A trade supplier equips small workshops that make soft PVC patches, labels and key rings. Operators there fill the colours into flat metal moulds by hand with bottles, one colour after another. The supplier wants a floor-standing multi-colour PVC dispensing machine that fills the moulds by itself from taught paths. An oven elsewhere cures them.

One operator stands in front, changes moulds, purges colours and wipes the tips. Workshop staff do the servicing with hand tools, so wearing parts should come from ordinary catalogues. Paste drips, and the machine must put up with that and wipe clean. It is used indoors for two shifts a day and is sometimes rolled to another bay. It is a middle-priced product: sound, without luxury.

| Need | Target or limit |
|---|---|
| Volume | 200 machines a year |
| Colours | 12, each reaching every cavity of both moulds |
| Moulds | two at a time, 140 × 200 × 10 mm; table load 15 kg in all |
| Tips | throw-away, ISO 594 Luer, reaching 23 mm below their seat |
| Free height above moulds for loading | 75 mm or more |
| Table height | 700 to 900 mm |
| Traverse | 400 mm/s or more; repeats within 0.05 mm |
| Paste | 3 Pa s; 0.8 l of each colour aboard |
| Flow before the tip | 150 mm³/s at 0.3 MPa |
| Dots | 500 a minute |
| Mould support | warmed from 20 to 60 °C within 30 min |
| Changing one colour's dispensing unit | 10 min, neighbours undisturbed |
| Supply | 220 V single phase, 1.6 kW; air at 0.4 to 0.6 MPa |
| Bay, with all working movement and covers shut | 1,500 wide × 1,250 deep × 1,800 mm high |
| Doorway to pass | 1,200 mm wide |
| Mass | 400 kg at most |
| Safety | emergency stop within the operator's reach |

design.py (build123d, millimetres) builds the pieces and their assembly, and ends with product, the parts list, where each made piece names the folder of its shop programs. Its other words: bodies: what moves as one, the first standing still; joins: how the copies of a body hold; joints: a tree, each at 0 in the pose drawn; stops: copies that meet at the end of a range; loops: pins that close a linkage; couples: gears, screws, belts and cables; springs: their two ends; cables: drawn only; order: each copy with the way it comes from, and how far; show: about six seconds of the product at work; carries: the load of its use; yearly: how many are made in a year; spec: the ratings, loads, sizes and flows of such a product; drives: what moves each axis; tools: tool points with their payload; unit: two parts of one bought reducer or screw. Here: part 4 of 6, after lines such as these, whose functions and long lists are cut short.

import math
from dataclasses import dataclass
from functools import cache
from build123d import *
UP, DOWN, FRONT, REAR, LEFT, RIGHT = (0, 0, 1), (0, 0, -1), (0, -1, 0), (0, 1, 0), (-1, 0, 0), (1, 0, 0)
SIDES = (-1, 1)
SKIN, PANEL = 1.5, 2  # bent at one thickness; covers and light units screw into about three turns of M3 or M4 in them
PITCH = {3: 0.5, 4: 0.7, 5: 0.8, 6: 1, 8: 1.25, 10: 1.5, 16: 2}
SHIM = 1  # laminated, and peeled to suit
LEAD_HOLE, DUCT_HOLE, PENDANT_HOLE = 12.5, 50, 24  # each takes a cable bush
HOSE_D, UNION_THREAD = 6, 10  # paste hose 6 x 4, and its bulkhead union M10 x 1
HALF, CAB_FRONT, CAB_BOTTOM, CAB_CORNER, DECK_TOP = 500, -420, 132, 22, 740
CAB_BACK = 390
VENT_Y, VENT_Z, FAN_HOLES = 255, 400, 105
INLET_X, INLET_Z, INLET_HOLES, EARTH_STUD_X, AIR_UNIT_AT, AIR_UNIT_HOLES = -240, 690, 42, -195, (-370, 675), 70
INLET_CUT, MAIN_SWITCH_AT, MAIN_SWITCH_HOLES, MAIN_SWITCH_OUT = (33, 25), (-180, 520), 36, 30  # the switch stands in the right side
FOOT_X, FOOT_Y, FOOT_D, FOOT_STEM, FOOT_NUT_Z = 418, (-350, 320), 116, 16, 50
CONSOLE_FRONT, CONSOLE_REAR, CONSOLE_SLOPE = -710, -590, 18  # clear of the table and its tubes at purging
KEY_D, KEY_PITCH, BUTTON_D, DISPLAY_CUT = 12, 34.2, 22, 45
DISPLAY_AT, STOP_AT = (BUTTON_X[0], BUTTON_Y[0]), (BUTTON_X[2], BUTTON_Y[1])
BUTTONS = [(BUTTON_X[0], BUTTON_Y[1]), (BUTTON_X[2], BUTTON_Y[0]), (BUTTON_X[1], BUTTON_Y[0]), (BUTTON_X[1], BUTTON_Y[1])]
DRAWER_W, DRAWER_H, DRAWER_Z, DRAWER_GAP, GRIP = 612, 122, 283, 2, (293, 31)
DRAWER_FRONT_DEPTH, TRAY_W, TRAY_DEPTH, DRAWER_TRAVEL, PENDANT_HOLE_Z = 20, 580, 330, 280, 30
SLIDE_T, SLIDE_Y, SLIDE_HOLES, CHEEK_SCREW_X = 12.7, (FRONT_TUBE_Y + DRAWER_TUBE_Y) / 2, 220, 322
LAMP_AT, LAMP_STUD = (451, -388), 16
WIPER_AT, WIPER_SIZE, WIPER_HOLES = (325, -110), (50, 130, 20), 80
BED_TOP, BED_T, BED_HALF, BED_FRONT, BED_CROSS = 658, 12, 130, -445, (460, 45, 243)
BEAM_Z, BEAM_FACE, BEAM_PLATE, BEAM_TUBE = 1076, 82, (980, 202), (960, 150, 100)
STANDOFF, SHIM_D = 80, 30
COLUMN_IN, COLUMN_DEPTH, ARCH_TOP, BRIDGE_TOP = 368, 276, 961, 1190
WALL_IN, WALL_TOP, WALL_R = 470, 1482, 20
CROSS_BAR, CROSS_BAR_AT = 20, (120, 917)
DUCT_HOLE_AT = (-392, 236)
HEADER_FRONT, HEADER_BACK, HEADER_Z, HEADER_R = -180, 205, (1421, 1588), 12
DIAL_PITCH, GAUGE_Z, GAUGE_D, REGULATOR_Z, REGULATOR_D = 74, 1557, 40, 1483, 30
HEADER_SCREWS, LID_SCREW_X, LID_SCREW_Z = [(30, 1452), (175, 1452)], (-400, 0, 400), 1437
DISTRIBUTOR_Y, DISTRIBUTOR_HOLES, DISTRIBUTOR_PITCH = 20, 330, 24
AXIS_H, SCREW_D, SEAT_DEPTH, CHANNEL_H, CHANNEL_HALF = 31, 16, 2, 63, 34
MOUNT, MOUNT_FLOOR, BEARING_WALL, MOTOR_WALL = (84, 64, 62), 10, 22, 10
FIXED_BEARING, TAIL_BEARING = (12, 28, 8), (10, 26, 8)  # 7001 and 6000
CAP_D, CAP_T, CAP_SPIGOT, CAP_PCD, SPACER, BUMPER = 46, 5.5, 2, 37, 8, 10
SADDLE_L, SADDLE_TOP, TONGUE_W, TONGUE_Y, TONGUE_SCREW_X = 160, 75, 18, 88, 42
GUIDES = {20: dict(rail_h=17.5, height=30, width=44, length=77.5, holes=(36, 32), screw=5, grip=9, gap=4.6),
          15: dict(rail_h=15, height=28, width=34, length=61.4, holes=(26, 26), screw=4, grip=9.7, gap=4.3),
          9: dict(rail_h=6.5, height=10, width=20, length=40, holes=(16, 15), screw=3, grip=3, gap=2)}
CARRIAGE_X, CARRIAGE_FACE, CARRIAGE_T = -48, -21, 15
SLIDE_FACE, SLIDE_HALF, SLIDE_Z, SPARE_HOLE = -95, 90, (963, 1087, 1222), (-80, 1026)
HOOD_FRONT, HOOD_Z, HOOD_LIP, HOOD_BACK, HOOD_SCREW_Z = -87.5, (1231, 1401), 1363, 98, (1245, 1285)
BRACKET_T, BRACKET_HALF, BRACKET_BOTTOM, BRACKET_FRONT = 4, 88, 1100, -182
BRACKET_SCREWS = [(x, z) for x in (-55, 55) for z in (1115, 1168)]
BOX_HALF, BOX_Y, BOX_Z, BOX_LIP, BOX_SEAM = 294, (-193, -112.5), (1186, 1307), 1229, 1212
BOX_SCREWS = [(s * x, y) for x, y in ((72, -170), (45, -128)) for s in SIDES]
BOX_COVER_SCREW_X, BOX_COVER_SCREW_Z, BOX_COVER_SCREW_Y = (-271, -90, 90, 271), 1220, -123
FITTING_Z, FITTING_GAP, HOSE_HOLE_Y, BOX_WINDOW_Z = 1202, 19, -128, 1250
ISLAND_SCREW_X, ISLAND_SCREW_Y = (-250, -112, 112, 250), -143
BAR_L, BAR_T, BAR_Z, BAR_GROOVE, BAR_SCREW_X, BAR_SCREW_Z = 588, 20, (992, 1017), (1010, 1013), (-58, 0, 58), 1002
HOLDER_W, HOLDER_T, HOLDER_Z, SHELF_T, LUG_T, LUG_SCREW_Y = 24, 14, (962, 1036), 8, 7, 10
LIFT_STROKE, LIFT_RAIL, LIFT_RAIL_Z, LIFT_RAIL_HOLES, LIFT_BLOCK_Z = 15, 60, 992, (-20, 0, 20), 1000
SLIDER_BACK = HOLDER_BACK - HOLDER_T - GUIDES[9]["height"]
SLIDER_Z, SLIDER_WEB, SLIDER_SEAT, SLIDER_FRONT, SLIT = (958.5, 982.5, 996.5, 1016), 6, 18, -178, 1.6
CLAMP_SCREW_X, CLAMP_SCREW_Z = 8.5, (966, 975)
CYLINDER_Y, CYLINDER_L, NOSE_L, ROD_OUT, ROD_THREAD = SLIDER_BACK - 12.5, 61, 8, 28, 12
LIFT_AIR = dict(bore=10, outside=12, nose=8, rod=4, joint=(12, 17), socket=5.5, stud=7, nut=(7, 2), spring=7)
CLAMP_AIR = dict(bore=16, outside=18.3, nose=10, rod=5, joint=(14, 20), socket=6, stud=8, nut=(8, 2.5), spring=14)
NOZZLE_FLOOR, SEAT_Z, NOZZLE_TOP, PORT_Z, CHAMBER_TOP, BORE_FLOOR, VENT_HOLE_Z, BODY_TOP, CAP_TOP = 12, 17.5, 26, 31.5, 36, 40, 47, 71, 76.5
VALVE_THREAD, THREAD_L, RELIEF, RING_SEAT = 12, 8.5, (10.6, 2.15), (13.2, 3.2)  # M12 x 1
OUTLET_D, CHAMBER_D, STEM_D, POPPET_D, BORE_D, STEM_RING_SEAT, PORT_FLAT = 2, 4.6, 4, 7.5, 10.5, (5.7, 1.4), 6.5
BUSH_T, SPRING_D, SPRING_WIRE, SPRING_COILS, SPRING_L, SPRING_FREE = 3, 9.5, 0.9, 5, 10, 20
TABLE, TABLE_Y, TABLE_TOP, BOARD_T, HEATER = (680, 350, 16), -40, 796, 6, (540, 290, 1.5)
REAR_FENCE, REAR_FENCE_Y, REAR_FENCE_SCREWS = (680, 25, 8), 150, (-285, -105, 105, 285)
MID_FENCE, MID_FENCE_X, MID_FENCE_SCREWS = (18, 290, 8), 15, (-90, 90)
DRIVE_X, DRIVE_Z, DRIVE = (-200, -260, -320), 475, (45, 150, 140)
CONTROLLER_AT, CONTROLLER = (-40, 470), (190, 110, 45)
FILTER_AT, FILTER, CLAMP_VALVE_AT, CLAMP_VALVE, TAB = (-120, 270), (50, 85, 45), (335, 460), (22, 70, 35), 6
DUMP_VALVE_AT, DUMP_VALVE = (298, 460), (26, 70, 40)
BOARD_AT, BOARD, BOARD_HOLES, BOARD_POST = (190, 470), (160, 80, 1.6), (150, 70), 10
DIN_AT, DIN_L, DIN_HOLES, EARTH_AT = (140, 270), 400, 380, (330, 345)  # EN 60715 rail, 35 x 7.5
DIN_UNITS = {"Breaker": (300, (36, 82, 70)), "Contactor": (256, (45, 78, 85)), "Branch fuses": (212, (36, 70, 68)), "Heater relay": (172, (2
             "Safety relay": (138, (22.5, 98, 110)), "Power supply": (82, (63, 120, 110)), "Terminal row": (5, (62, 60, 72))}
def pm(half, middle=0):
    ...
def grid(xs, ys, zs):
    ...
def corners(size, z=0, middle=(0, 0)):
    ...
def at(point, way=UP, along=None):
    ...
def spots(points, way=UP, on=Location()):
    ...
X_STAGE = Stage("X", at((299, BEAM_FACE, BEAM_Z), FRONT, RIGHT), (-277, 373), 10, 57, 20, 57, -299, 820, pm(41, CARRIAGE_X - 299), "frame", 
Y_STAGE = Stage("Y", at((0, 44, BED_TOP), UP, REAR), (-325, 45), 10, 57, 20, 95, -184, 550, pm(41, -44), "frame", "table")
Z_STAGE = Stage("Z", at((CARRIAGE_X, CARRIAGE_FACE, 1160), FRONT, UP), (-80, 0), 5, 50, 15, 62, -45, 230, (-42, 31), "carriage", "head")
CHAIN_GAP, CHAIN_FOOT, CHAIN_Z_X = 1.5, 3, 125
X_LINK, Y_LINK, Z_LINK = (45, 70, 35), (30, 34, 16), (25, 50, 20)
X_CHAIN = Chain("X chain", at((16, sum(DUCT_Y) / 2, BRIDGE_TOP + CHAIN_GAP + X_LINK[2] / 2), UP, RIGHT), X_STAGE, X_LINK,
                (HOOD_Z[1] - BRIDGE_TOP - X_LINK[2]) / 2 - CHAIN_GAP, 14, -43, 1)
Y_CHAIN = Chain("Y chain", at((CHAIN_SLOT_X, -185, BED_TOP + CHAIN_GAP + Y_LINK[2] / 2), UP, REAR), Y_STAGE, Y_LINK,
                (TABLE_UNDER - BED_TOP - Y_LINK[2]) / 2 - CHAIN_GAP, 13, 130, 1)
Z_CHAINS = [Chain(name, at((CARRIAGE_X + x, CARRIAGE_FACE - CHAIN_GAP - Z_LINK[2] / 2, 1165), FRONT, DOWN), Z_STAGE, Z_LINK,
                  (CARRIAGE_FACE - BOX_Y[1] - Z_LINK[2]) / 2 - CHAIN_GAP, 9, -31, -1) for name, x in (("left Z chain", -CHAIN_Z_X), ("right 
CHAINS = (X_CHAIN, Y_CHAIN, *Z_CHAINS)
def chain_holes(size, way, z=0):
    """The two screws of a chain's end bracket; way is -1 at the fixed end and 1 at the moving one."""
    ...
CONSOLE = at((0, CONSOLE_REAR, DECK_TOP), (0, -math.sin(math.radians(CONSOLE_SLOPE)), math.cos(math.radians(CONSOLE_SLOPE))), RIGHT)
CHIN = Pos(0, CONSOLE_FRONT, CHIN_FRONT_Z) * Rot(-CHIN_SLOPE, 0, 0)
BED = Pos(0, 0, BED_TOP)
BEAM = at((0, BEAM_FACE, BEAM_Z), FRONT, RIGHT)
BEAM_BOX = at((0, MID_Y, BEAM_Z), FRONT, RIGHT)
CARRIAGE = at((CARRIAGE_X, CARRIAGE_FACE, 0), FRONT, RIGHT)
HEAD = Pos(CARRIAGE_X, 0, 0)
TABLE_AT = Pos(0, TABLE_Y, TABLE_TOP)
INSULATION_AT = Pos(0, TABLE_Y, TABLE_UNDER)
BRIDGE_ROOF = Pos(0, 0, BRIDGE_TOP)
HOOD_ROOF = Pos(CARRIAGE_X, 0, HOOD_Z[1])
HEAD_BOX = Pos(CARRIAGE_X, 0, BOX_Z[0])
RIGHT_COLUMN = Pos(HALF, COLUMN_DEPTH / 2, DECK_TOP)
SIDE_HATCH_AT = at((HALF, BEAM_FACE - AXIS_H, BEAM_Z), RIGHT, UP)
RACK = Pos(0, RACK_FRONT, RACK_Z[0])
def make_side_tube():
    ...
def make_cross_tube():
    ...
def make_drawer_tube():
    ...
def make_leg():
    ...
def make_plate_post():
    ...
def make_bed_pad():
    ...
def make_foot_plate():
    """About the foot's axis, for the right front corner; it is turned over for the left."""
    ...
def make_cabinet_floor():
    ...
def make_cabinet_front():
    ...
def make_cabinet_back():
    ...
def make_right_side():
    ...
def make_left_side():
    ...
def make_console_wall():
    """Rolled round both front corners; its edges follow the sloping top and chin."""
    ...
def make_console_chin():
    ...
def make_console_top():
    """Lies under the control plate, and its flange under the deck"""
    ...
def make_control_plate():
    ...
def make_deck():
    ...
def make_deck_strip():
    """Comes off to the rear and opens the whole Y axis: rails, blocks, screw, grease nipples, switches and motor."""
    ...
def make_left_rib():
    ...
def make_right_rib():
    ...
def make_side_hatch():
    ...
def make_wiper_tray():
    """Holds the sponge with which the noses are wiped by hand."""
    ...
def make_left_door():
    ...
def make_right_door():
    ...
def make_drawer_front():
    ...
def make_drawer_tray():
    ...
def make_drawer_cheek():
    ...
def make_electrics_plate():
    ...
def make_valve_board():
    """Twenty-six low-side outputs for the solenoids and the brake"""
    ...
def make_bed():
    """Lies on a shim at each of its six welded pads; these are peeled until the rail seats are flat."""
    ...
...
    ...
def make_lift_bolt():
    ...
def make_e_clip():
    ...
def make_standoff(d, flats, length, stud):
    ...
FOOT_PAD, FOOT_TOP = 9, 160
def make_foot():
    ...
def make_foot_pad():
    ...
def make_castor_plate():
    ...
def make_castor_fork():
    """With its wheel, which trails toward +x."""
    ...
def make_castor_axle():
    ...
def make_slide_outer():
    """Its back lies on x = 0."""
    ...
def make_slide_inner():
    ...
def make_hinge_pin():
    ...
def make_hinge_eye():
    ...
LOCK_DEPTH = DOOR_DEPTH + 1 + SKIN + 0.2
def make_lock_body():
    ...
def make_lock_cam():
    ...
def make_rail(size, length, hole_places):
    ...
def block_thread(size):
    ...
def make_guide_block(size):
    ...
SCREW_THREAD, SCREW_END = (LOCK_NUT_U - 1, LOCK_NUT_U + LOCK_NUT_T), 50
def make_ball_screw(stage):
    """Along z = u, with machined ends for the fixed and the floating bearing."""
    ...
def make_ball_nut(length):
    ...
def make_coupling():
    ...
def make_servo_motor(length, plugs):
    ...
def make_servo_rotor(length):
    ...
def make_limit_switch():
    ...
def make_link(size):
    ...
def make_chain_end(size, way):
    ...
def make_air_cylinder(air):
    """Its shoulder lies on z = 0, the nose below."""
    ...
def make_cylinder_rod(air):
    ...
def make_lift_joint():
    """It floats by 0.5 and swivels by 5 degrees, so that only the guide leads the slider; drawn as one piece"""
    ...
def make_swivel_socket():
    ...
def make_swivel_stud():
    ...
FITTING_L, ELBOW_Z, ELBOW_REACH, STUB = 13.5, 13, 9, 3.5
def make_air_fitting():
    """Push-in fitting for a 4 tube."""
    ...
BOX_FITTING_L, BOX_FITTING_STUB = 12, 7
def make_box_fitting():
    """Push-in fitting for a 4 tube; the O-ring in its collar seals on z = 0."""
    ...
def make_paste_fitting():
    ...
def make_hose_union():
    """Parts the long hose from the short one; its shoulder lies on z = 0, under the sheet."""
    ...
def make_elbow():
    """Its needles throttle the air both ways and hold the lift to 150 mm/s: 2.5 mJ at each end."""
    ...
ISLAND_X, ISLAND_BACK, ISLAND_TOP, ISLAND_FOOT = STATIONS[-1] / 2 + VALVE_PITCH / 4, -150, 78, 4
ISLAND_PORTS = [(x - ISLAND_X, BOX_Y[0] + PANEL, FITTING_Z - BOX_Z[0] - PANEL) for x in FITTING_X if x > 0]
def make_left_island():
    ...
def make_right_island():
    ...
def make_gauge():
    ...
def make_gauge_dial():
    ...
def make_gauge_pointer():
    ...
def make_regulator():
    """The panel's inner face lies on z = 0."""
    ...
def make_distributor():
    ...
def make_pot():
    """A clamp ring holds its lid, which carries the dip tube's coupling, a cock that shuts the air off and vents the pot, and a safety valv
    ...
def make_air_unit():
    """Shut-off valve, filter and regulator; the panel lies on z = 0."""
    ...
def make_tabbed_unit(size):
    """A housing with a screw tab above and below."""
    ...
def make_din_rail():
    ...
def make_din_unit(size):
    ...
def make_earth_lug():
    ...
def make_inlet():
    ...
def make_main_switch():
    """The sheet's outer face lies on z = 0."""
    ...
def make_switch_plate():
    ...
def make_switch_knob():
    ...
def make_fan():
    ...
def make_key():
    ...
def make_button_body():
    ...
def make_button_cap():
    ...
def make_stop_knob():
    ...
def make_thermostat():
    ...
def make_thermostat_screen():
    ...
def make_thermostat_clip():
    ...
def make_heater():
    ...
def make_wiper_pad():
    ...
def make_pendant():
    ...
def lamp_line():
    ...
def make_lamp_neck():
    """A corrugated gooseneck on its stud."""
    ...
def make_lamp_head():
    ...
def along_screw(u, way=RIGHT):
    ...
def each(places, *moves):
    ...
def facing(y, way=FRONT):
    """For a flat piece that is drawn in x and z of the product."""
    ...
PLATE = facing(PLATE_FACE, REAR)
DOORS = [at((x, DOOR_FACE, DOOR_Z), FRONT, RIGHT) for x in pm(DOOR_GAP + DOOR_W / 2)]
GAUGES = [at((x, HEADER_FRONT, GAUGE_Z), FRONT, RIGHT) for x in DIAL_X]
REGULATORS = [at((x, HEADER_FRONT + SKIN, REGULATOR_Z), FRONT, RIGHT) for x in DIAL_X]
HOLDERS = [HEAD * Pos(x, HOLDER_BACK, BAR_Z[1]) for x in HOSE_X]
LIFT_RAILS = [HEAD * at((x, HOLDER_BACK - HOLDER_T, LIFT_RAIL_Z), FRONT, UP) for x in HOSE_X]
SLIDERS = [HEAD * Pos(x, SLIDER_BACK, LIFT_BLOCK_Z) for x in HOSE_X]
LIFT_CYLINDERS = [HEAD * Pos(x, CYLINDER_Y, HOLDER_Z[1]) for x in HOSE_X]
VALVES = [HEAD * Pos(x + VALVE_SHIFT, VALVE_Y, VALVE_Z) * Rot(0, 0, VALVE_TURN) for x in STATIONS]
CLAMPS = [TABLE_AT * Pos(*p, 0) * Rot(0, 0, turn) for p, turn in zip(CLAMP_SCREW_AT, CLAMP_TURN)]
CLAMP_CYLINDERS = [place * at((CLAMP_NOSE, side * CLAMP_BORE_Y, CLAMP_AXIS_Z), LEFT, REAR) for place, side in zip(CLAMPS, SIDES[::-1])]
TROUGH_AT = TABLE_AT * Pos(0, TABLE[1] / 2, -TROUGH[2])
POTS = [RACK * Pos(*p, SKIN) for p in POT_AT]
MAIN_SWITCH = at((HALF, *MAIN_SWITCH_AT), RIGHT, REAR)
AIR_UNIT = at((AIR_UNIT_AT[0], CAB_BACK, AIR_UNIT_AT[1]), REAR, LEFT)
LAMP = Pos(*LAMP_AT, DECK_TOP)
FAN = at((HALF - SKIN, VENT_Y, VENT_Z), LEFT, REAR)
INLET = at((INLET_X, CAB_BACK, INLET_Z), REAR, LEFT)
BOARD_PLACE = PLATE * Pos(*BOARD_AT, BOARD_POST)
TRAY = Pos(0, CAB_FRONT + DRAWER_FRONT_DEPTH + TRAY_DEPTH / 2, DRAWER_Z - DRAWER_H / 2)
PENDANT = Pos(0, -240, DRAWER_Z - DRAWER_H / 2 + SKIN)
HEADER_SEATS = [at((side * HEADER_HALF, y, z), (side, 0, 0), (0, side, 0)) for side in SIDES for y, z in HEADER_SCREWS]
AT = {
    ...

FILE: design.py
    "Pot": POTS, "Air unit screw": each([AIR_UNIT], *spots(grid(pm(AIR_UNIT_HOLES / 2), [0], [-SKIN]), DOWN)),
    "Header shim": HEADER_SEATS, "Header screw": each(HEADER_SEATS, at((0, 0, -SKIN), DOWN)),
    "Sheet nut": spots([(*p, PANEL) for p in BOX_SCREWS], UP, HEAD_BOX),
    "Header nut": [at((side * (WALL_IN + PANEL), y, z), (side, 0, 0)) for side in SIDES for y, z in HEADER_SCREWS],
    "Lid screw": spots(grid(LID_SCREW_X, [LID_BACK], [LID_SCREW_Z]), REAR),
    "Gauge": GAUGES, "Gauge dial": GAUGES, "Gauge pointer": GAUGES, "Gauge nut": each(GAUGES, at((0, 0, -SKIN), DOWN)),
    "Regulator": REGULATORS, "Regulator nut": each(REGULATORS, Pos(0, 0, SKIN)),
    "Distributor screw": spots(grid(pm(DISTRIBUTOR_HOLES / 2), [DISTRIBUTOR_Y], [HEADER_Z[0] + PANEL + 3])),
    "Carriage screw": spots(grid(pm(TONGUE_SCREW_X), pm(TONGUE_Y, BEAM_Z), [-CARRIAGE_HEAD]), UP, CARRIAGE),
    "Hood screw": [HEAD * at((side * HOOD_HALF, CARRIAGE_FACE + CARRIAGE_T / 2, z), (side, 0, 0)) for side in SIDES for z in HOOD_SCREW_Z],
    "Head screw": spots([(x, SLIDE_FACE - BRACKET_T, z) for x, z in BRACKET_SCREWS], FRONT, HEAD),
    "Box screw": spots([(*p, -BRACKET_T) for p in BOX_SCREWS], DOWN, HEAD_BOX),
    "Box end": [HEAD_BOX * Pos(x, 0, 0) for x in pm(BOX_HALF - SKIN / 2)],
    "Box cover screw": spots(grid(BOX_COVER_SCREW_X, [BOX_Y[0] - SKIN], [BOX_COVER_SCREW_Z]), FRONT, HEAD) + spots(grid(BOX_COVER_SCREW_X, [BOX_COVER_SCREW_Y], [BOX_Z[1]]), UP, HEAD),
    "Hose union": spots(grid(HOSE_X, [HOSE_HOLE_Y], [0]), UP, HEAD_BOX), "Union nut": spots(grid(HOSE_X, [HOSE_HOLE_Y], [PANEL]), UP, HEAD_BOX),
    "Island screw": spots(grid(ISLAND_SCREW_X, [ISLAND_SCREW_Y], [PANEL + ISLAND_FOOT]), UP, HEAD_BOX),
    "Box fitting": [HEAD * at((x, BOX_Y[0] + PANEL, FITTING_Z), FRONT, UP) for x in FITTING_X],
    "Bar screw": spots(grid(BAR_SCREW_X, [SLIDE_FACE - BAR_HEAD], [BAR_SCREW_Z]), FRONT, HEAD),
    "Holder": HOLDERS, "Holder screw": each(HOLDERS, Pos(0, LUG_SCREW_Y, LUG_T)),
    "Lift rail": LIFT_RAILS, "Lift block": each(LIFT_RAILS, Pos(LIFT_BLOCK_Z - LIFT_RAIL_Z, 0, 0)),
    "Lift rail screw": each(LIFT_RAILS, *spots(grid(LIFT_RAIL_HOLES, [0], [GUIDES[9]["grip"]]))),
    "Slider": SLIDERS,
    "Slider screw": each(SLIDERS, *spots(grid(pm(GUIDES[9]["holes"][1] / 2), [-SLIDER_HEAD], pm(GUIDES[9]["holes"][0] / 2)), FRONT)),
    "Pinch screw": each(SLIDERS, *spots(grid([CLAMP_SCREW_X], [SLIDER_FRONT - SLIDER_BACK], [z - LIFT_BLOCK_Z for z in CLAMP_SCREW_Z]), FRONT)),
    "Elbow": each(LIFT_CYLINDERS, Pos(0, 0, CYLINDER_L)),
    **{name: VALVES for name in ("Valve nozzle", "Valve body", "Valve cap", "Valve needle", "Valve piston")},
    "Guide bush": each(VALVES, Pos(0, 0, BORE_FLOOR)), "Valve spring": each(VALVES, Pos(0, 0, BORE_FLOOR + BUSH_T)),
    "Stem seal": each(VALVES, Pos(0, 0, BORE_FLOOR - STEM_RING_SEAT[1] / 2)), "Piston seal": each(VALVES, Pos(0, 0, PISTON_RING_Z)),
    "Nozzle seal": each(VALVES, Pos(0, 0, NOZZLE_TOP - RING_TOP - RELIEF[1] / 2)), "Cap seal": each(VALVES, Pos(0, 0, BODY_TOP - RING_TOP - RELIEF[1] / 2)),
    "Air fitting": each(VALVES, Pos(0, 0, CAP_TOP)) + each(CLAMP_CYLINDERS, Pos(0, 0, CYLINDER_L)),
    "Paste fitting": each(VALVES, at((0, PORT_FLAT, PORT_Z), REAR, RIGHT)),
    "X link": X_CHAIN.links, "Y link": Y_CHAIN.links, "Z link": Z_CHAINS[0].links + Z_CHAINS[1].links,
    "Z chain foot": [chain.frame for chain in Z_CHAINS], "Z chain end": [chain.moving_end for chain in Z_CHAINS],
    "Chain foot screw": [chain.frame * Pos(p) for chain in CHAINS for p in chain_holes(chain.size, -1, CHAIN_FOOT)],
    "Chain end screw": [chain.moving_end * Pos(p) for chain in (X_CHAIN, *Z_CHAINS) for p in chain_holes(chain.size, 1, CHAIN_FOOT)],
    "Table chain screw": [Y_CHAIN.moving_end * Pos(p) for p in chain_holes(Y_LINK, 1, CHAIN_FOOT)],
}


def copies(name, piece):
    return [place * piece for place in AT[name]]


MOTOR_L, BRAKE_MOTOR_L = 110, 145

if __name__ == "__main__":
    assembly = Compound(children=[
        *copies("Side tube", make_side_tube()),  # Side tube
        *copies("Cross tube", make_cross_tube()),  # Cross tube
        *copies("Drawer tube", make_drawer_tube()),  # Drawer tube
        *copies("Leg", make_leg()),  # Leg
        *copies("Plate post", make_plate_post()),  # Plate post
        *copies("Bed pad", make_bed_pad()),  # Bed pad
        *copies("Foot plate", make_foot_plate()),  # Foot plate
        Pos(0, 0, CAB_BOTTOM) * make_cabinet_floor(),  # Cabinet floor-1
        facing(CAB_FRONT + SKIN) * make_cabinet_front(),  # Cabinet front-1
        facing(CAB_BACK) * make_cabinet_back(),  # Cabinet back-1
        Pos(-HALF, 0, 0) * make_left_side(),  # Left side-1
        Pos(HALF, 0, 0) * make_right_side(),  # Right side-1
        CHIN * make_console_chin(),  # Console chin-1
        Pos(0, CONSOLE_FRONT, 0) * make_console_wall(),  # Console wall-1
        CONSOLE * make_console_top(),  # Console top-1
        *copies("Castor plate", make_castor_plate()),  # Castor plate
        *copies("Castor fork", make_castor_fork()),  # Castor fork
        *copies("Castor axle", make_castor_axle()),  # Castor axle
        *copies("Castor screw", make_cap_screw(8, 12)),  # Castor screw
        *copies("Foot", make_foot()),  # Foot
        *copies("Foot pad", make_foot_pad()),  # Foot pad
        *copies("Foot nut", make_nut(FOOT_STEM, 24, 14.8)),  # Foot nut
        *copies("Foot lock nut", make_nut(FOOT_STEM, 24, 8)),  # Foot lock nut
        DOORS[0] * make_right_door(),  # Right door-1
        DOORS[1] * make_left_door(),  # Left door-1
        *copies("Hinge pin", make_hinge_pin()),  # Hinge pin
        *copies("Hinge eye", make_hinge_eye()),  # Hinge eye
        *copies("Lock body", make_lock_body()),  # Lock body
        *copies("Lock cam", make_lock_cam()),  # Lock cam
        *copies("Lock nut", make_nut(19, 22, 4)),  # Lock nut
        at((0, CAB_FRONT, DRAWER_Z), REAR, LEFT) * make_drawer_front(),  # Drawer front-1
        TRAY * make_drawer_tray(),  # Drawer tray-1
        TRAY * at((0, TRAY_DEPTH / 2, PENDANT_HOLE_Z), REAR) * make_snap_bush(PENDANT_HOLE, 21, SKIN + 0.2),  # Drawer bush-1
        *copies("Drawer cheek", make_drawer_cheek()),  # Drawer cheek
        *copies("Cheek screw", make_button_screw(5, 8)),  # Cheek screw
        *copies("Slide outer", make_slide_outer()),  # Slide outer
        *copies("Slide inner", make_slide_inner()),  # Slide inner
        *copies("Slide screw", make_button_screw(4, 5)),  # Slide screw
        *copies("Tray screw", make_button_screw(4, 8)),  # Tray screw
        PENDANT * make_pendant(),  # Teach pendant-1
        FAN * make_fan(),  # Fan-1
        *copies("Fan screw", make_button_screw(4, 12)),  # Fan screw
        INLET * make_inlet(),  # Mains inlet-1
        *copies("Inlet screw", make_button_screw(3, 6)),  # Inlet screw
        MAIN_SWITCH * make_main_switch(),  # Main switch-1
        MAIN_SWITCH * make_switch_plate(),  # Switch plate-1
        MAIN_SWITCH * make_switch_knob(),  # Switch knob-1
        *copies("Switch plate screw", make_button_screw(4, 12)),  # Switch plate screw
        PLATE * make_electrics_plate(),  # Electrics plate-1
        *copies("Plate screw", make_button_screw(5, 8)),  # Plate screw
        *copies("Servo drive", make_tabbed_unit(DRIVE)),  # Servo drive
        PLATE * Pos(*CONTROLLER_AT, 0) * make_tabbed_unit(CONTROLLER),  # Controller-1
        PLATE * Pos(*FILTER_AT, 0) * make_tabbed_unit(FILTER),  # Mains filter-1
        PLATE * Pos(*CLAMP_VALVE_AT, 0) * make_tabbed_unit(CLAMP_VALVE),  # Clamp solenoid-1
        PLATE * Pos(*DUMP_VALVE_AT, 0) * make_tabbed_unit(DUMP_VALVE),  # Dump valve-1
        *copies("Unit screw", make_button_screw(4, 8)),  # Unit screw
        PLATE * Pos(*DIN_AT, 0) * make_din_rail(),  # DIN rail-1
        *copies("DIN screw", make_button_screw(4, 6)),  # DIN screw
        *copies("Breaker", make_din_unit(DIN_UNITS["Breaker"][1])),  # Breaker
        *copies("Contactor", make_din_unit(DIN_UNITS["Contactor"][1])),  # Contactor
        *copies("Branch fuses", make_din_unit(DIN_UNITS["Branch fuses"][1])),  # Branch fuses
        *copies("Heater relay", make_din_unit(DIN_UNITS["Heater relay"][1])),  # Heater relay
        *copies("Safety relay", make_din_unit(DIN_UNITS["Safety relay"][1])),  # Safety relay
        *copies("Power supply", make_din_unit(DIN_UNITS["Power supply"][1])),  # Power supply
        *copies("Terminal row", make_din_unit(DIN_UNITS["Terminal row"][1])),  # Terminal row
        *copies("Earth stud", make_clinch_stud()),  # Earth stud
        *copies("Toothed washer", make_toothed_washer()),  # Toothed washer
        *copies("Earth lug", make_earth_lug()),  # Earth lug
        *copies("Earth nut", make_nut(4, 7, 3.2)),  # Earth nut
        *copies("Earth screw", make_button_screw(4, 8)),  # Earth screw
        BOARD_PLACE * make_valve_board(),  # Valve board-1
        *copies("Board post", make_standoff(3, 5.5, BOARD_POST, 5)),  # Board post
        *copies("Board screw", make_button_screw(3, 6)),  # Board screw
        CONSOLE * make_control_plate(),  # Control plate-1
        *copies("Panel screw", make_button_screw(4, 8)),  # Panel screw
        *copies("Key", make_key()),  # Key
        *copies("Key nut", make_nut(KEY_D, 14, 2.5)),  # Key nut
        *copies("Button body", make_button_body()),  # Button body
        *copies("Red cap", make_button_cap()),  # Red cap
        CONSOLE * Pos(*BUTTONS[2], 0) * make_button_cap(),  # Yellow cap-1
        CONSOLE * Pos(*BUTTONS[3], 0) * make_button_cap(),  # Green cap-1
        CONSOLE * Pos(*STOP_AT, 0) * make_button_body(),  # Stop button-1
        CONSOLE * Pos(*STOP_AT, 0) * make_stop_knob(),  # Stop knob-1
        *copies("Button nut", make_fluted_nut(BUTTON_D, 29, 7)),  # Button nut
        CONSOLE * Pos(*DISPLAY_AT, 0) * make_thermostat(),  # Thermostat-1
        CONSOLE * Pos(*DISPLAY_AT, 0) * make_thermostat_screen(),  # Thermostat screen-1
        CONSOLE * Pos(*DISPLAY_AT, -SKIN) * make_thermostat_clip(),  # Thermostat clip-1
        BED * make_bed(),  # Bed-1
        *copies("Bed shim", make_ring(8.4, SHIM_D, SHIM)),  # Bed shim
        *copies("Bed screw", make_cap_screw(8, 22)),  # Bed screw
        BED * Pos(-BED_HALF, 0, 0) * make_left_rib(),  # Left rib-1
        BED * Pos(BED_HALF, 0, 0) * make_right_rib(),  # Right rib-1
        *copies("Rib screw", make_button_screw(4, 8)),  # Rib screw
        Pos(0, 0, DECK_TOP) * make_deck(),  # Deck-1
        *copies("Deck post", make_standoff(4, 8, STANDOFF, 6)),  # Deck post
        *copies("Deck post screw", make_button_screw(4, 8)),  # Deck post screw
        *copies("Deck screw", make_button_screw(3, 6)),  # Deck screw
        *copies("Deck stud", make_clinch_stud()),  # Deck stud
        *copies("Deck nut", make_nut(4, 7, 3.2)),  # Deck nut
        Pos(0, 0, DECK_TOP) * make_deck_strip(),  # Deck strip-1
        SIDE_HATCH_AT * make_side_hatch(),  # Side hatch-1
        *copies("Hatch screw", make_button_screw(3, 6)),  # Hatch screw
        Pos(*WIPER_AT, DECK_TOP) * make_wiper_tray(),  # Wiper tray-1
        Pos(*WIPER_AT, DECK_TOP) * make_wiper_pad(),  # Wiper pad-1
        *copies("Wiper screw", make_button_screw(4, 6)),  # Wiper screw
        LAMP * make_lamp_neck(),  # Lamp neck-1
        LAMP * at(lamp_line() @ 1, lamp_line() % 1, REAR) * make_lamp_head(),  # Lamp head-1
        LAMP * at((0, 0, -PANEL), DOWN) * make_nut(LAMP_STUD, 21, 6),  # Lamp nut-1
        *copies("Bridge foot", make_bridge_foot()),  # Bridge foot
        *copies("Upright", make_upright()),  # Upright
        BEAM_BOX * make_beam_tube(),  # Beam tube-1
        BEAM * make_beam_plate(),  # Beam plate-1
        *copies("Bridge shim", make_ring(10.5, SHIM_D, SHIM)),  # Bridge shim
        *copies("Bridge screw", make_cap_screw(10, 25)),  # Bridge screw
        *copies("Dowel", make_dowel()),  # Dowel
        *copies("Diamond pin", make_diamond_pin()),  # Diamond pin
        *copies("X rail", make_rail(20, X_STAGE.rail_length, tuple(X_STAGE.rail_holes))),  # X rail
        *copies("Y rail", make_rail(20, Y_STAGE.rail_length, tuple(Y_STAGE.rail_holes))),  # Y rail
        *copies("Z rail", make_rail(15, Z_STAGE.rail_length, tuple(Z_STAGE.rail_holes))),  # Z rail
        *copies("X block", make_guide_block(20)),  # X block
        *copies("Y block", make_guide_block(20)),  # Y block
        *copies("Z block", make_guide_block(15)),  # Z block
        *copies("X rail screw", make_cap_screw(5, 16)),  # X rail screw
        *copies("Y rail screw", make_cap_screw(5, 16)),  # Y rail screw
        *copies("Z rail screw", make_cap_screw(4, 16)),  # Z rail screw
        *copies("X block screw", make_cap_screw(5, 25)),  # X block screw
        *copies("Y block screw", make_cap_screw(5, 25)),  # Y block screw
        *copies("Z block screw", make_cap_screw(4, 20)),  # Z block screw
        X_STAGE.frame * along_screw(0) * make_ball_screw(X_STAGE),  # X ball screw-1
        Y_STAGE.frame * along_screw(0) * make_ball_screw(Y_STAGE),  # Y ball screw-1
        Z_STAGE.frame * along_screw(0) * make_ball_screw(Z_STAGE),  # Z ball screw-1
        X_STAGE.frame * along_screw(X_STAGE.nut_u) * make_ball_nut(X_STAGE.nut_length),  # X ball nut-1
        Y_STAGE.frame * along_screw(Y_STAGE.nut_u) * make_ball_nut(Y_STAGE.nut_length),  # Y ball nut-1
        Z_STAGE.frame * along_screw(Z_STAGE.nut_u) * make_ball_nut(Z_STAGE.nut_length),  # Z ball nut-1
        *copies("Nut bracket", make_nut_bracket()),  # Nut bracket
        *copies("Nut screw", make_cap_screw(5, 20)),  # Nut screw
        *copies("Bracket screw", make_cap_screw(5, 16)),  # Bracket screw
        *copies("Motor mount", make_motor_mount()),  # Motor mount
        *copies("Mount screw", make_cap_screw(5, 20)),  # Mount screw
        *copies("Bearing inner", make_ring(FIXED_BEARING[0], 17.6, FIXED_BEARING[2])),  # Bearing inner
        *copies("Bearing outer", make_ring(17.7, *FIXED_BEARING[1:])),  # Bearing outer
        *copies("Bearing cap", make_bearing_cap()),  # Bearing cap
        *copies("Cap screw", make_cap_screw(4, 16)),  # Cap screw
        *copies("Bearing spacer", make_bearing_spacer()),  # Bearing spacer
        *copies("Bearing nut", make_bearing_nut()),  # Bearing nut
        *copies("Coupling", make_coupling()),  # Coupling
        *copies("Servo motor", make_servo_motor(MOTOR_L, 2)),  # Servo motor
        *copies("Servo rotor", make_servo_rotor(MOTOR_L)),  # Servo rotor
        Z_STAGE.frame * along_screw(MOUNT[0]) * make_servo_motor(BRAKE_MOTOR_L, 3),  # Brake motor-1
        Z_STAGE.frame * along_screw(MOUNT[0]) * make_servo_rotor(BRAKE_MOTOR_L),  # Brake rotor-1
        *copies("Motor screw", make_cap_screw(5, 16)),  # Motor screw
        *copies("Bumper", make_ring(SCREW_D + 1, 26, BUMPER)),  # Bumper
        *copies("Tail support", make_tail_support()),  # Tail support
        *copies("Tail screw", make_cap_screw(5, 55)),  # Tail screw
        *copies("Tail inner", make_ring(TAIL_BEARING[0], 15.1, TAIL_BEARING[2])),  # Tail inner
        *copies("Tail outer", make_ring(15.7, *TAIL_BEARING[1:])),  # Tail outer
        *copies("Tail clip", make_e_clip()),  # Tail clip
        *copies("Limit switch", make_limit_switch()),  # Limit switch
        *copies("Switch screw", make_button_screw(3, 12)),  # Switch screw
        *copies("Lead bush", make_cable_bush(LEAD_HOLE, 9.5, 16)),  # Lead bush
        Y_STAGE.frame * make_y_saddle(),  # Y saddle-1
        *copies("Riser", make_riser()),  # Riser
        *copies("Riser screw", make_cap_screw(6, 30)),  # Riser screw
        INSULATION_AT * make_insulation(),  # Insulation-1
        INSULATION_AT * Pos(0, 0, BOARD_T) * make_heater(),  # Heating mat-1
        TABLE_AT * make_table(),  # Table-1
        *copies("Table screw", make_cap_screw(6, 25)),  # Table screw
        TROUGH_AT * make_trough(),  # Trough-1
        *copies("Trough screw", make_button_screw(4, 8)),  # Trough screw
        TABLE_AT * Pos(0, REAR_FENCE_Y, 0) * make_rear_fence(),  # Rear fence-1
        TABLE_AT * Pos(MID_FENCE_X, 0, 0) * make_mid_fence(),  # Middle fence-1
        *copies("Fence screw", make_button_screw(6, 12)),  # Fence screw
        CLAMPS[0] * make_left_clamp(),  # Left clamp-1
        CLAMPS[1] * make_right_clamp(),  # Right clamp-1
        *copies("Clamp screw", make_button_screw(6, 30)),  # Clamp screw
        *copies("Clamp cylinder", make_air_cylinder(CLAMP_AIR)),  # Clamp cylinder
        *copies("Clamp rod", make_cylinder_rod(CLAMP_AIR)),  # Clamp rod
        *copies("Clamp rod nut", make_nut(CLAMP_AIR["rod"], *CLAMP_AIR["nut"])),  # Clamp rod nut
        *copies("Swivel socket", make_swivel_socket()),  # Swivel socket
        *copies("Swivel stud", make_swivel_stud()),  # Swivel stud
        *copies("Pusher", make_pusher()),  # Pusher
        *copies("Standoff", make_standoff(4, 8, STANDOFF, 6)),  # Standoff
        facing(PANEL) * make_bridge_front(),  # Bridge front-1
        facing(COLUMN_DEPTH) * make_bridge_back(),  # Bridge back-1
        BRIDGE_ROOF * make_bridge_top(),  # Bridge top-1
        BRIDGE_ROOF * Pos(*DUCT_HOLE_AT, 0) * make_snap_bush(DUCT_HOLE, 45, PANEL + 0.2),  # Duct bush-1
        Pos(-HALF, COLUMN_DEPTH / 2, DECK_TOP) * Rot(0, 0, 180) * make_left_column_side(),  # Left column side-1
        RIGHT_COLUMN * make_right_column_side(),  # Right column side-1
        *copies("Inner wall", make_inner_wall()),  # Inner wall
        *copies("Header nut", make_clinch_nut(5)),  # Header nut
        *copies("Sheet nut", make_clinch_nut(4)),  # Sheet nut
        *copies("Post", make_post()),  # Post
        *copies("Post cover", make_post_cover()),  # Post cover
        *copies("Post screw", make_pan_screw(4, 8)),  # Post screw
        Pos(-COLUMN_IN, 0, DECK_TOP) * make_left_inner(),  # Left column wall-1
        Pos(COLUMN_IN, 0, DECK_TOP) * make_right_inner(),  # Right column wall-1
        Pos(0, COLUMN_DEPTH / 2, ARCH_TOP) * make_bridge_underside(),  # Bridge underside-1
        at((0, *CROSS_BAR_AT), RIGHT, UP) * Rot(0, 0, 90) * make_cross_bar(),  # Cross bar-1
        *copies("Front screw", make_pan_screw(4, 8)),  # Front screw
        *copies("Back screw", make_pan_screw(4, 8)),  # Back screw
        Pos(0, COLUMN_DEPTH, 0) * make_arch_cover(),  # Arch cover-1
        *copies("Arch cover screw", make_pan_screw(4, 8)),  # Arch cover screw
        facing(0) * Pos(0, BEAM_Z, 0) * make_x_cover(),  # X cover-1
        *copies("X cover screw", make_pan_screw(4, 8)),  # X cover screw
        BRIDGE_ROOF * make_cable_tray(),  # Cable tray-1
        *copies("Tray washer", make_toothed_washer()),  # Tray washer
        *copies("Cable tray screw", make_button_screw(4, 6)),  # Cable tray screw
        *copies("Rack leg", make_rack_leg()),  # Rack leg
        *copies("Leg screw", make_pan_screw(4, 8)),  # Leg screw
        RACK * make_pot_rack(),  # Pot rack-1
        RACK * Pos(0, 0, RACK_H) * make_pot_guide(),  # Pot guide-1
        *copies("Rack screw", make_pan_screw(4, 8)),  # Rack screw
        *copies("Pot", make_pot()),  # Pot
        AIR_UNIT * make_air_unit(),  # Air unit-1
        *copies("Air unit screw", make_button_screw(4, 8)),  # Air unit screw
        Pos(0, 0, HEADER_Z[0]) * make_header_floor(),  # Header floor-1
        Pos(0, 0, HEADER_Z[0]) * make_header_wall(),  # Header wall-1
        Pos(0, 0, HEADER_Z[0]) * make_header_lid(),  # Header lid-1
        *copies("Header shim", make_header_shim()),  # Header shim
        *copies("Header screw", make_button_screw(5, 10)),  # Header screw
        *copies("Lid screw", make_pan_screw(4, 8)),  # Lid screw
        *copies("Gauge", make_gauge()),  # Gauge
        *copies("Gauge dial", make_gauge_dial()),  # Gauge dial
        *copies("Gauge pointer", make_gauge_pointer()),  # Gauge pointer
        *copies("Gauge nut", make_fluted_nut(GAUGE_D, 48, 7)),  # Gauge nut
        *copies("Regulator", make_regulator()),  # Regulator
        *copies("Regulator nut", make_fluted_nut(REGULATOR_D, 39, 9)),  # Regulator nut
        Pos(0, DISTRIBUTOR_Y, HEADER_Z[0] + PANEL) * make_distributor(),  # Air distributor-1
        *copies("Distributor screw", make_button_screw(4, 5)),  # Distributor screw
        X_STAGE.frame * make_x_saddle(),  # X saddle-1
        CARRIAGE * make_carriage_plate(),  # Carriage plate-1
        *copies("Carriage screw", make_cap_screw(6, 20)),  # Carriage screw
        HOOD_ROOF * make_hood(),  # Hood-1
        HOOD_ROOF * make_hood_roof(),  # Hood roof-1
        *copies("Hood screw", make_button_screw(4, 10)),  # Hood screw
        Z_STAGE.frame * make_z_slide(),  # Z slide-1
        HEAD * at((SPARE_HOLE[0], SLIDE_FACE, SPARE_HOLE[1]), FRONT) * make_button_screw(4, 8),  # Blanking screw-1
        HEAD_BOX * make_box_bracket(),  # Box bracket-1
        *copies("Head screw", make_cap_screw(6, 16)),  # Head screw
        HEAD_BOX * make_head_box(),  # Head box-1
        *copies("Box end", make_box_end()),  # Box end
        *copies("Box screw", make_cap_screw(4, 8)),  # Box screw
        *copies("Hose union", make_hose_union()),  # Hose union
        *copies("Union nut", make_nut(UNION_THREAD, 13, 3)),  # Union nut
        HEAD_BOX * make_box_cover(),  # Box cover-1
        *copies("Box cover screw", make_pan_screw(4, 8)),  # Box cover screw
        HEAD_BOX * Pos(-ISLAND_X, 0, PANEL) * make_left_island(),  # Left solenoid island-1
        HEAD_BOX * Pos(ISLAND_X, 0, PANEL) * make_right_island(),  # Right solenoid island-1
        *copies("Island screw", make_button_screw(4, 6)),  # Island screw
        *copies("Box fitting", make_box_fitting()),  # Box fitting

        HEAD * Pos(0, SLIDE_FACE, BAR_Z[1]) * make_valve_bar(),  # Valve bar-1
        *copies("Bar screw", make_cap_screw(5, 25)),  # Bar screw
        *copies("Holder", make_holder()),  # Holder
        *copies("Holder screw", make_cap_screw(4, 16)),  # Holder screw
        *copies("Lift rail", make_rail(9, LIFT_RAIL, LIFT_RAIL_HOLES)),  # Lift rail
        *copies("Lift rail screw", make_cap_screw(3, 8)),  # Lift rail screw
        *copies("Lift block", make_guide_block(9)),  # Lift block
        *copies("Slider", make_slider()),  # Slider
        *copies("Slider screw", make_cap_screw(3, 6)),  # Slider screw
        *copies("Pinch screw", make_cap_screw(3, 20)),  # Pinch screw
        *copies("Air cylinder", make_air_cylinder(LIFT_AIR)),  # Air cylinder
        *copies("Cylinder rod", make_cylinder_rod(LIFT_AIR)),  # Cylinder rod
        *copies("Rod nut", make_nut(LIFT_AIR["rod"], *LIFT_AIR["nut"])),  # Rod nut
        *copies("Lift joint", make_lift_joint()),  # Lift joint
        *copies("Lift spring", make_lift_spring()),  # Lift spring
        *copies("Lift bolt", make_lift_bolt()),  # Lift bolt
        *copies("Elbow", make_elbow()),  # Elbow
        *copies("Valve body", make_valve_body()),  # Valve body
        *copies("Valve nozzle", make_valve_nozzle()),  # Valve nozzle
        *copies("Valve cap", make_valve_cap()),  # Valve cap
        *copies("Valve needle", make_valve_needle()),  # Valve needle
        *copies("Valve piston", make_valve_piston()),  # Valve piston
        *copies("Guide bush", make_guide_bush()),  # Guide bush
        *copies("Valve spring", make_valve_spring()),  # Valve spring
        *copies("Stem seal", make_o_ring(4, 1)),  # Stem seal
        *copies("Piston seal", make_o_ring(8, 1.5)),  # Piston seal
        *copies("Nozzle seal", make_o_ring(10.5, 1.5)),  # Nozzle seal
        *copies("Cap seal", make_o_ring(10.5, 1.5)),  # Cap seal
        *copies("Air fitting", make_air_fitting()),  # Air fitting
        *copies("Paste fitting", make_paste_fitting()),  # Paste fitting
        *copies("X link", make_link(X_LINK)),  # X link
        *copies("Y link", make_link(Y_LINK)),  # Y link
        *copies("Z link", make_link(Z_LINK)),  # Z link
        X_CHAIN.frame * make_chain_end(X_LINK, -1),  # X chain foot-1
        X_CHAIN.moving_end * make_chain_end(X_LINK, 1),  # X chain end-1
        Y_CHAIN.frame * make_chain_end(Y_LINK, -1),  # Y chain foot-1
        Y_CHAIN.moving_end * make_chain_end(Y_LINK, 1),  # Y chain end-1
        *copies("Z chain foot", make_chain_end(Z_LINK, -1)),  # Z chain foot
        *copies("Z chain end", make_chain_end(Z_LINK, 1)),  # Z chain end
        *copies("Chain foot screw", make_button_screw(4, 6)),  # Chain foot screw
        *copies("Chain end screw", make_button_screw(4, 5)),  # Chain end screw
        *copies("Table chain screw", make_button_screw(4, 16)),  # Table chain screw
    ])


# The pieces
WHITE, HEADER_GREY, COVER_GREY, BLACK = "#dadcdb paint", "#9a9da6 paint", "#7d828b paint", "#1b1b1d paint"
SHEET, STEEL, ALUMINIUM, STAINLESS = "steel DC01", "mild steel S235", "aluminium 6061-T6", "stainless steel 303"


def made(names, material, finish):
    return {name: {"folder": name.lower().replace(" ", "_"), "material": material, "finish": finish} for name in names.split(", ")}


def standard(names, code, finish="stainless steel"):
    return {name: {"bought": code, "finish": finish} for name in names.split(", ")}


def bought(name, what, material, finish, grams, threads=()):
    return {name: {"bought": what, "material": material, "finish": finish, "grams": grams, **({"threads": list(threads)} if threads else {})}}


def thread(male, d, pitch, start, end, point=(0, 0)):
    return {"male": male, "d": d, "pitch": pitch, "from": [*point, start], "to": [*point, end]}


def sockets(points, face, d, depth, pitch=None):
    return [{"male": False, "d": d, "pitch": pitch or PITCH[d], "from": list(p), "to": list(Vector(p) - Vector(face) * depth)} for p in points]


def guide_block(name, size, what, grams):
    guide = GUIDES[size]
    return bought(name, what, "steel", "steel", grams, sockets(corners(guide["holes"], guide["height"]), UP, guide["screw"], block_thread(size)))


def ball_screw(stage, grams):
    what = f"ball screw 16 x {stage.lead} with machined ends, {stage.name} axis"
    return {**bought(f"{stage.name} ball screw", what, "steel", "steel", grams, [thread(True, FIXED_BEARING[0], 1, *SCREW_THREAD)]), **bought(f"{stage.name} ball nut", what, "steel", "steel", 230)}


def air_cylinder(case, rod, air, grams):
    what = f"air cylinder {air['bore']} x {LIFT_STROKE}, spring return, rubber cushions"
    return {**bought(case, what, "stainless steel", "stainless steel", grams[0], [thread(True, air["nose"], 1, 0, -NOSE_L), thread(False, 5, 0.8, CYLINDER_L, CYLINDER_L - 5)]),
            **bought(rod, what, "stainless steel", "chrome", grams[1], [thread(True, air["rod"], PITCH[air["rod"]], ROD_THREAD - ROD_OUT, -ROD_OUT)])}


def joint_threads(air):
    """Of a floating joint's socket and of its stud."""
    d, length = air["rod"], air["joint"][1]
    return [thread(False, d, PITCH[d], 0, -air["socket"] - 1), thread(True, d, PITCH[d], -length, -length - air["stud"])]


def linear_guide(stage, rail_grams, block_grams):
    what = f"linear guide HGH{stage.guide}CA x {stage.rail_length}, with grease nipples"
    return {**bought(f"{stage.name} rail", what, "steel", "steel", rail_grams), **guide_block(f"{stage.name} block", stage.guide, what, block_grams)}


def drag_chain(axis, size, grams):
    what = f"drag chain {size[2]} x {size[1]}"
    return {**bought(f"{axis} link", what, "PA6", "#1d1d20 plastic", grams), **bought(f"{axis} chain foot", f"fixed bracket for {what}", "PA6", "#1d1d20 plastic", grams),
            **bought(f"{axis} chain end", f"moving bracket for {what}", "PA6", "#1d1d20 plastic", grams)}


SERVO = "AC servo motor 220 V 400 W, 1.27 N m, 3000 rpm, 17-bit encoder"
SWIVEL, CASTOR, SLIDE = "floating joint M5", "swivel castor 75, 200 kg", "ball-bearing drawer slide 45 x 300 with detent, stop and release"
BUTTON, STOP, THERMOSTAT = "push button 22 mm, 24 V 3 A", "emergency stop button 22 mm, 2 NC, 24 V 3 A", "temperature controller 48 x 48, 24 V 3 W"
GAUGE, WORK_LAMP, CAM_LOCK = "panel pressure gauge 40, 0 to 1 MPa", "gooseneck LED work lamp 24 V 5 W", "quarter-turn cam lock 19"
ISLAND, SWITCH_HANDLE = "valve island with twelve 3/2 solenoid valves, 24 V 12 W", "rotary handle with front plate 52 x 52, for a padlock"
PIECES = {
    **made("Side tube, Cross tube, Drawer tube, Leg, Plate post, Bed pad, Foot plate, Cross bar", STEEL, WHITE),
    **made("Cabinet floor, Cabinet front, Cabinet back, Left side, Right side, Console chin, Console wall, Console top, Deck, Left door, Right door", SHEET, WHITE),
    **made("Drawer front, Drawer tray, Drawer cheek, Bridge front, Bridge back, Bridge top, Inner wall, Post, Post cover, Cable tray", SHEET, WHITE),
    **made("Left column side, Right column side, Left column wall, Right column wall, Bridge underside, Head box, Box end, Box cover, Deck strip, Side hatch, Rack leg, Arch cover", SHEET, WHITE),
    **made("Left rib, Right rib", SHEET, BLACK),
    **made("Header floor, Header wall, Header lid", SHEET, HEADER_GREY),
    **made("X cover, Hood, Hood roof", SHEET, COVER_GREY),
    **made("Bed, Bridge foot, Upright, Beam tube, Beam plate", STEEL, BLACK),
    **made("Control plate, Wiper tray, Trough, Pot rack, Pot guide", "stainless steel 304", "stainless steel"),
    **made("Electrics plate", "galvanised steel DX51D", "zinc steel"),
    **made("Motor mount, Tail support, Bearing cap, X saddle, Y saddle, Riser", ALUMINIUM, "black anodised aluminium"),
    **made("Carriage plate, Z slide, Valve bar, Holder, Slider, Table, Rear fence, Middle fence, Left clamp, Right clamp, Pusher", ALUMINIUM, "aluminium"),
    **made("Box bracket", "aluminium 5052-H32", "aluminium"),
    **made("Bearing spacer, Nut bracket", "steel C45", "blackened steel"),
    **made("Insulation", "phenolic laminate", "#2a2326 plastic"),
    **made("Valve body, Valve nozzle, Valve cap", STAINLESS, "stainless steel"),
    **made("Valve needle", "stainless steel 420", "stainless steel"),
    **made("Valve piston, Guide bush", "brass C360", "brass"),
    **made("Valve spring, Lift spring", "stainless steel 304", "stainless steel"),
    **made("Valve board", "FR4", "green plastic"),
    **standard("Castor screw", "ISO4762 M8x12"), **standard("Bed screw", "ISO4762 M8x22", "blackened steel"), **standard("Bridge screw", "ISO4762 M10x25", "blackened steel"),
    **standard("X rail screw, Y rail screw, Bracket screw, Motor screw", "ISO4762 M5x16", "blackened steel"),
    **standard("Z rail screw, Cap screw", "ISO4762 M4x16", "blackened steel"), **standard("Z block screw", "ISO4762 M4x20", "blackened steel"),
    **standard("X block screw, Y block screw, Bar screw", "ISO4762 M5x25", "blackened steel"), **standard("Nut screw, Mount screw", "ISO4762 M5x20", "blackened steel"),
    **standard("Tail screw", "ISO4762 M5x55", "blackened steel"), **standard("Riser screw", "ISO4762 M6x30", "blackened steel"), **standard("Table screw", "ISO4762 M6x25"),
    **standard("Carriage screw", "ISO4762 M6x20", "blackened steel"), **standard("Head screw", "ISO4762 M6x16", "blackened steel"), **standard("Box screw", "ISO4762 M4x8", "blackened steel"),
    **standard("Holder screw", "ISO4762 M4x16"), **standard("Lift rail screw", "ISO4762 M3x8"), **standard("Slider screw", "ISO4762 M3x6"), **standard("Pinch screw", "ISO4762 M3x20", "blackened steel"),
    **standard("Cheek screw, Plate screw", "ISO7380 M5x8"), **standard("Header screw", "ISO7380 M5x10"), **standard("Slide screw, Distributor screw, Chain end screw", "ISO7380 M4x5"),
    **standard("DIN screw, Wiper screw, Cable tray screw, Island screw, Chain foot screw", "ISO7380 M4x6"),
    **standard("Tray screw, Unit screw, Panel screw, Deck post screw, Air unit screw, Earth screw, Rib screw, Trough screw", "ISO7380 M4x8"), **standard("Blanking screw", "ISO7380 M4x8", "blackened steel"),
    **standard("Hood screw", "ISO7380 M4x10"), **standard("Fan screw, Switch plate screw", "ISO7380 M4x12"), **standard("Inlet screw, Board screw, Deck screw, Hatch screw", "ISO7380 M3x6"), **standard("Switch screw", "ISO7380 M3x12"),
    **standard("Table chain screw", "ISO7380 M4x16"), **standard("Fence screw", "ISO7380 M6x12"), **standard("Clamp screw", "ISO7380 M6x30", "blackened steel"),
    **standard("Post screw, Front screw, Back screw, Arch cover screw, X cover screw, Leg screw, Rack screw, Lid screw, Box cover screw", "ISO7045 M4x8"),
    **standard("Header nut", "CLINCH M5", "steel"), **standard("Sheet nut", "CLINCH M4", "steel"), **standard("Earth stud, Deck stud", "STUD M4x12"), **standard("Earth nut, Deck nut", "ISO4032 M4"),
    **standard("Rod nut", "ISO4035 M4"), **standard("Clamp rod nut", "ISO4035 M5"),
    **standard("Foot nut", "ISO4032 M16", "zinc steel"), **standard("Foot lock nut", "ISO4035 M16", "zinc steel"), **standard("Dowel", "ISO2338 8x24", "steel"),
    **standard("Tail inner, Tail outer", "BEARING 6000", "steel"), **standard("Tail clip", "DIN6799 8", "blackened steel"),
    **{name: {"bought": f"ORING {size}", "material": "rubber FKM", "finish": "black rubber"}
       for name, size in (("Stem seal", "4x1"), ("Piston seal", "8x1.5"), ("Nozzle seal", "10.5x1.5"), ("Cap seal", "10.5x1.5"))},
    **bought("Foot", "levelling foot M16 x 116", "steel", "zinc steel", 900, [thread(True, FOOT_STEM, PITCH[FOOT_STEM], 44, FOOT_TOP)]),
    **bought("Foot pad", "levelling foot M16 x 116", "rubber NBR", "#e8661c rubber", 110),
    **bought("Castor plate", CASTOR, "steel", "blackened steel", 220), **bought("Castor fork", CASTOR, "steel", BLACK, 420), **bought("Castor axle", CASTOR, "steel", "zinc steel", 30),
    **bought("Hinge pin", "weld-on lift-off hinge 12 x 68, pin half", STEEL, WHITE, 32), **bought("Hinge eye", "weld-on lift-off hinge 12 x 68, eye half", STEEL, WHITE, 22),
    **bought("Lock body", CAM_LOCK, "zinc", "chrome", 30, [thread(True, 19, 1, 0, -LOCK_DEPTH)]), **bought("Lock cam", CAM_LOCK, "steel", "zinc steel", 25),
    **bought("Lock nut", "panel nut M19 x 1", "steel", "zinc steel", 4, [thread(False, 19, 1, 0, 4)]),
    **bought("Slide outer", SLIDE, "steel", "zinc steel", 230, sockets(grid([0], pm(SLIDE_HOLES / 2), [0]), RIGHT, 4, 3.2)),
    **bought("Slide inner", SLIDE, "steel", "zinc steel", 150, sockets(grid([-SLIDE_T], pm(SLIDE_HOLES / 2), [0]), LEFT, 4, 8)),
    **bought("Teach pendant", "teach pendant 24 V 3 W", "ABS", "#26272b plastic", 480),
    **bought("Fan", "fan 120 x 25, 24 V 3 W", "PBT-GF30", "black plastic", 150, sockets(corners((FAN_HOLES, FAN_HOLES)), DOWN, 4, 25)),
    **bought("Mains inlet", "IEC C20 mains inlet socket 250 V 16 A", "PA6 V0", "black plastic", 25),
    **bought("Main switch", "main switch, two poles, 250 V 25 A", "PA6 V0", "#5a5d63 plastic", 130, sockets(corners((MAIN_SWITCH_HOLES,) * 2, -SKIN), UP, 4, 10)),
    **bought("Switch plate", SWITCH_HANDLE, "PC V0", "#e3c016 plastic", 12), **bought("Switch knob", SWITCH_HANDLE, "PC V0", "#e8302e plastic", 15),
    **bought("Servo drive", "servo drive 220 V 400 W, 2.8 A, 8.4 A peak, with quick-stop and STO inputs", "PC-ABS V0", "#33353a plastic", 900),
    **bought("Controller", "three-axis dispensing controller (PLC) 24 V 10 W", "steel", "#44474d paint", 700),
    **bought("Mains filter", "mains filter 250 V 16 A", "steel", "zinc steel", 300),
    **bought("Clamp solenoid", "3/2 solenoid valve 24 V 2.5 W, with throttles", "aluminium", "aluminium", 150),
    **bought("Dump valve", "3/2 dump solenoid valve G1/4, 24 V 3 W, with silencer", "aluminium", "aluminium", 220),
    **bought("DIN rail", "DIN rail 35 x 7.5 x 400", "steel", "zinc steel", 130),
    **bought("Breaker", "circuit breaker with residual-current trip (RCBO), two poles, 230 V C16, 30 mA", "PA6 V0", "#e6e6e0 plastic", 220),
    **bought("Contactor", "contactor 25 A, coil 24 V 4 W", "PA6 V0", "#5a5d63 plastic", 380),
    **bought("Branch fuses", "four fuse terminals 250 V: T6.3 A for each drive, T2.5 A for the heater", "PA6 V0", "#8c8f94 plastic", 70),
    **bought("Heater relay", "solid-state relay 230 V 10 A", "PA6 V0", "black plastic", 180),
    **bought("Safety relay", "safety relay 24 V 2 W, two channels, manual reset, with instant and 0.2 s delayed contacts", "PA6 V0", "#e3c016 plastic", 170),
    **bought("Power supply", "power supply 230 V to 24 V 5 A", "aluminium", "aluminium", 600),
    **bought("Terminal row", "terminal blocks 2.5 mm2, with a 24 V fuse of 5 A and earth terminals", "PA6 V0", "#8c8f94 plastic", 110),
    **bought("Earth lug", "ring terminal M4, protective earth", "copper", "tin", 1),
    **{name: piece for name in ("Toothed washer", "Tray washer") for piece in bought(name, "toothed lock washer DIN 6798 A 4.3", "spring steel", "zinc steel", 0.2).values()},
    **bought("Bed shim", "laminated shim 8.4 x 30 x 1, peels by 0.05", "steel", "steel", 5), **bought("Bridge shim", "laminated shim 10.5 x 30 x 1, peels by 0.05", "steel", "steel", 5),
    **bought("Header shim", "slotted shim 16 x 36 x 1.5", "stainless steel", "stainless steel", 6), **bought("Diamond pin", "diamond locating pin 8 x 24, shank p6, head g6", "steel", "steel", 8),
    **bought("Drawer bush", "snap-in cable bush 24", "PA6", "black plastic", 1.3), **bought("Lead bush", "push-in cable bush 12.5", "PA6", "black plastic", 1), **bought("Duct bush", "snap-in cable bush 50", "PA6", "black plastic", 4),
    **bought("Board post", "hexagon spacer M3 x 10, male and female", "brass", "brass", 2, [thread(True, 3, 0.5, 0, -5), thread(False, 3, 0.5, BOARD_POST, BOARD_POST - 6.6)]),
    **{name: piece for name in ("Standoff", "Deck post") for piece in
       bought(name, "hexagon spacer M4 x 80, male and female", "steel", "blackened steel", 33, [thread(True, 4, 0.7, 0, -6), thread(False, 4, 0.7, STANDOFF, STANDOFF - 8.8)]).values()},
    **bought("Key", "metal push button 12 mm, 24 V 2 A", "stainless steel", "chrome", 8, [thread(True, KEY_D, 0.75, 0, -10)]),
    **bought("Key nut", "panel nut M12 x 0.75", "brass", "nickel", 1.5, [thread(False, KEY_D, 0.75, 0, 2.5)]),
    **bought("Button body", BUTTON, "zinc", "chrome", 45, [thread(True, BUTTON_D, 1, 0, -14)]),
    **bought("Red cap", BUTTON, "PC", "#e8403c plastic", 3), **bought("Yellow cap", BUTTON, "PC", "#e0d648 plastic", 3), **bought("Green cap", BUTTON, "PC", "#35b89a plastic", 3),
    **bought("Stop button", STOP, "zinc", "chrome", 55, [thread(True, BUTTON_D, 1, 0, -14)]), **bought("Stop knob", STOP, "PC", "#e8302e plastic", 12),
    **bought("Button nut", "ring nut M22 x 1", "PA6", "black plastic", 3, [thread(False, BUTTON_D, 1, 0, 7)]),
    **bought("Thermostat", THERMOSTAT, "PC V0", "#b9bbbf plastic", 120), **bought("Thermostat screen", THERMOSTAT, "PC", "#4c4648 plastic", 2),
    **bought("Thermostat clip", "mounting clip 48 x 48", "acetal (POM)", "white plastic", 6),
    **bought("Wiper pad", "sponge for wiping nozzles", "foam", "black rubber", 6),
    **bought("Lamp neck", WORK_LAMP, "steel", "#1e1f22 plastic", 450, [thread(True, LAMP_STUD, 1.5, 0, -14)]), **bought("Lamp head", WORK_LAMP, "aluminium", "#2a2b30 paint", 160),
    **bought("Lamp nut", "panel nut M16 x 1.5", "steel", "zinc steel", 9, [thread(False, LAMP_STUD, 1.5, 0, 6)]),
    **linear_guide(X_STAGE, 1810, 300), **linear_guide(Y_STAGE, 1215, 300), **linear_guide(Z_STAGE, 335, 180),
    **bought("Lift rail", "miniature linear guide MGN9H x 60", "steel", "steel", 23), **guide_block("Lift block", 9, "miniature linear guide MGN9H x 60", 26),
    **ball_screw(X_STAGE, 1160), **ball_screw(Y_STAGE, 750), **ball_screw(Z_STAGE, 310),
    **bought("Bearing inner", "angular-contact ball bearing 7001", "steel", "steel", 8), **bought("Bearing outer", "angular-contact ball bearing 7001", "steel", "steel", 14),
    **bought("Bearing nut", "bearing lock nut M12 x 1 with set screw", "steel", "blackened steel", 14, [thread(False, FIXED_BEARING[0], 1, 0, LOCK_NUT_T)]),
    **bought("Coupling", "jaw coupling 30 x 35 with clamp hubs, bores 10 and 14", "aluminium", "aluminium", 50),
    **bought("Servo motor", SERVO, "aluminium", BLACK, 1000), **bought("Servo rotor", SERVO, "steel", "steel", 350),
    **bought("Brake motor", SERVO + ", brake 24 V 7 W", "aluminium", BLACK, 1350), **bought("Brake rotor", SERVO + ", brake 24 V 7 W", "steel", "steel", 420),
    **bought("Bumper", "urethane bumper ring 17 x 26 x 10", "TPU", "#c8a040 rubber", 4),
    **bought("Limit switch", "inductive proximity sensor 24 V, 4 mm on steel", "PBT-GF30", "black plastic", 10),
    **bought("Heating mat", "silicone heating mat 230 V 400 W with thermocouple, thermostat and thermal fuse", "silicone", "#b5482e rubber", 400),
    **bought("Pot", "pressure pot 1 l, 0.7 MPa, with clamped lid, dip tube and coupling, venting cock and safety valve", "stainless steel", "stainless steel", 950),
    **bought("Air unit", "air service unit G1/4: shut-off, filter and regulator", "aluminium", "#c9cbce paint", 450, sockets(grid(pm(AIR_UNIT_HOLES / 2), [0], [0]), DOWN, 4, 8)),
    **bought("Air distributor", "air distributor, twelve outlets", "aluminium", "aluminium", 380),
    **bought("Gauge", GAUGE, "stainless steel", "chrome", 55, [thread(True, GAUGE_D, 1.5, 0, -14)]),
    **bought("Gauge dial", GAUGE, "aluminium", "#d5dcec paint", 2), **bought("Gauge pointer", GAUGE, "aluminium", BLACK, 0.2),
    **bought("Gauge nut", "ring nut M40 x 1.5", "PA6", "black plastic", 4, [thread(False, GAUGE_D, 1.5, 0, 7)]),
    **bought("Regulator", "panel pressure regulator M30 x 1.5, 0.05 to 0.7 MPa, relieving, with reverse flow, locking knob, push-in ports for 4 tube", "aluminium", "#55626e plastic", 180, [thread(True, REGULATOR_D, 1.5, 0, 11)]),
    **bought("Regulator nut", "ring nut M30 x 1.5", "acetal (POM)", "#2f5fe0 plastic", 5, [thread(False, REGULATOR_D, 1.5, 0, 9)]),
    **{name: piece for name in ("Left solenoid island", "Right solenoid island") for piece in
       bought(name, f"{ISLAND}, {name.split()[0].lower()} hand", "aluminium", "aluminium", 1300, sockets(ISLAND_PORTS, FRONT, 10, 8, 1)).values()},
    **bought("Box fitting", "push-in fitting M10 x 1 for 4 tube, with O-ring in its collar", "brass", "nickel", 9, [thread(True, 10, 1, 0, -BOX_FITTING_STUB)]),
    **bought("Air fitting", "push-in fitting M5 for 4 tube, with gasket", "brass", "nickel", 5, [thread(True, 5, 0.8, 0, -STUB)]),
    **bought("Paste fitting", "compression fitting M5 for 6 hose, with gasket", "stainless steel", "stainless steel", 7, [thread(True, 5, 0.8, 0, -STUB)]),
    **bought("Hose union", "bulkhead union M10 x 1 for 6 hose", "stainless steel", "stainless steel", 18, [thread(True, UNION_THREAD, 1, 0, 10)]),
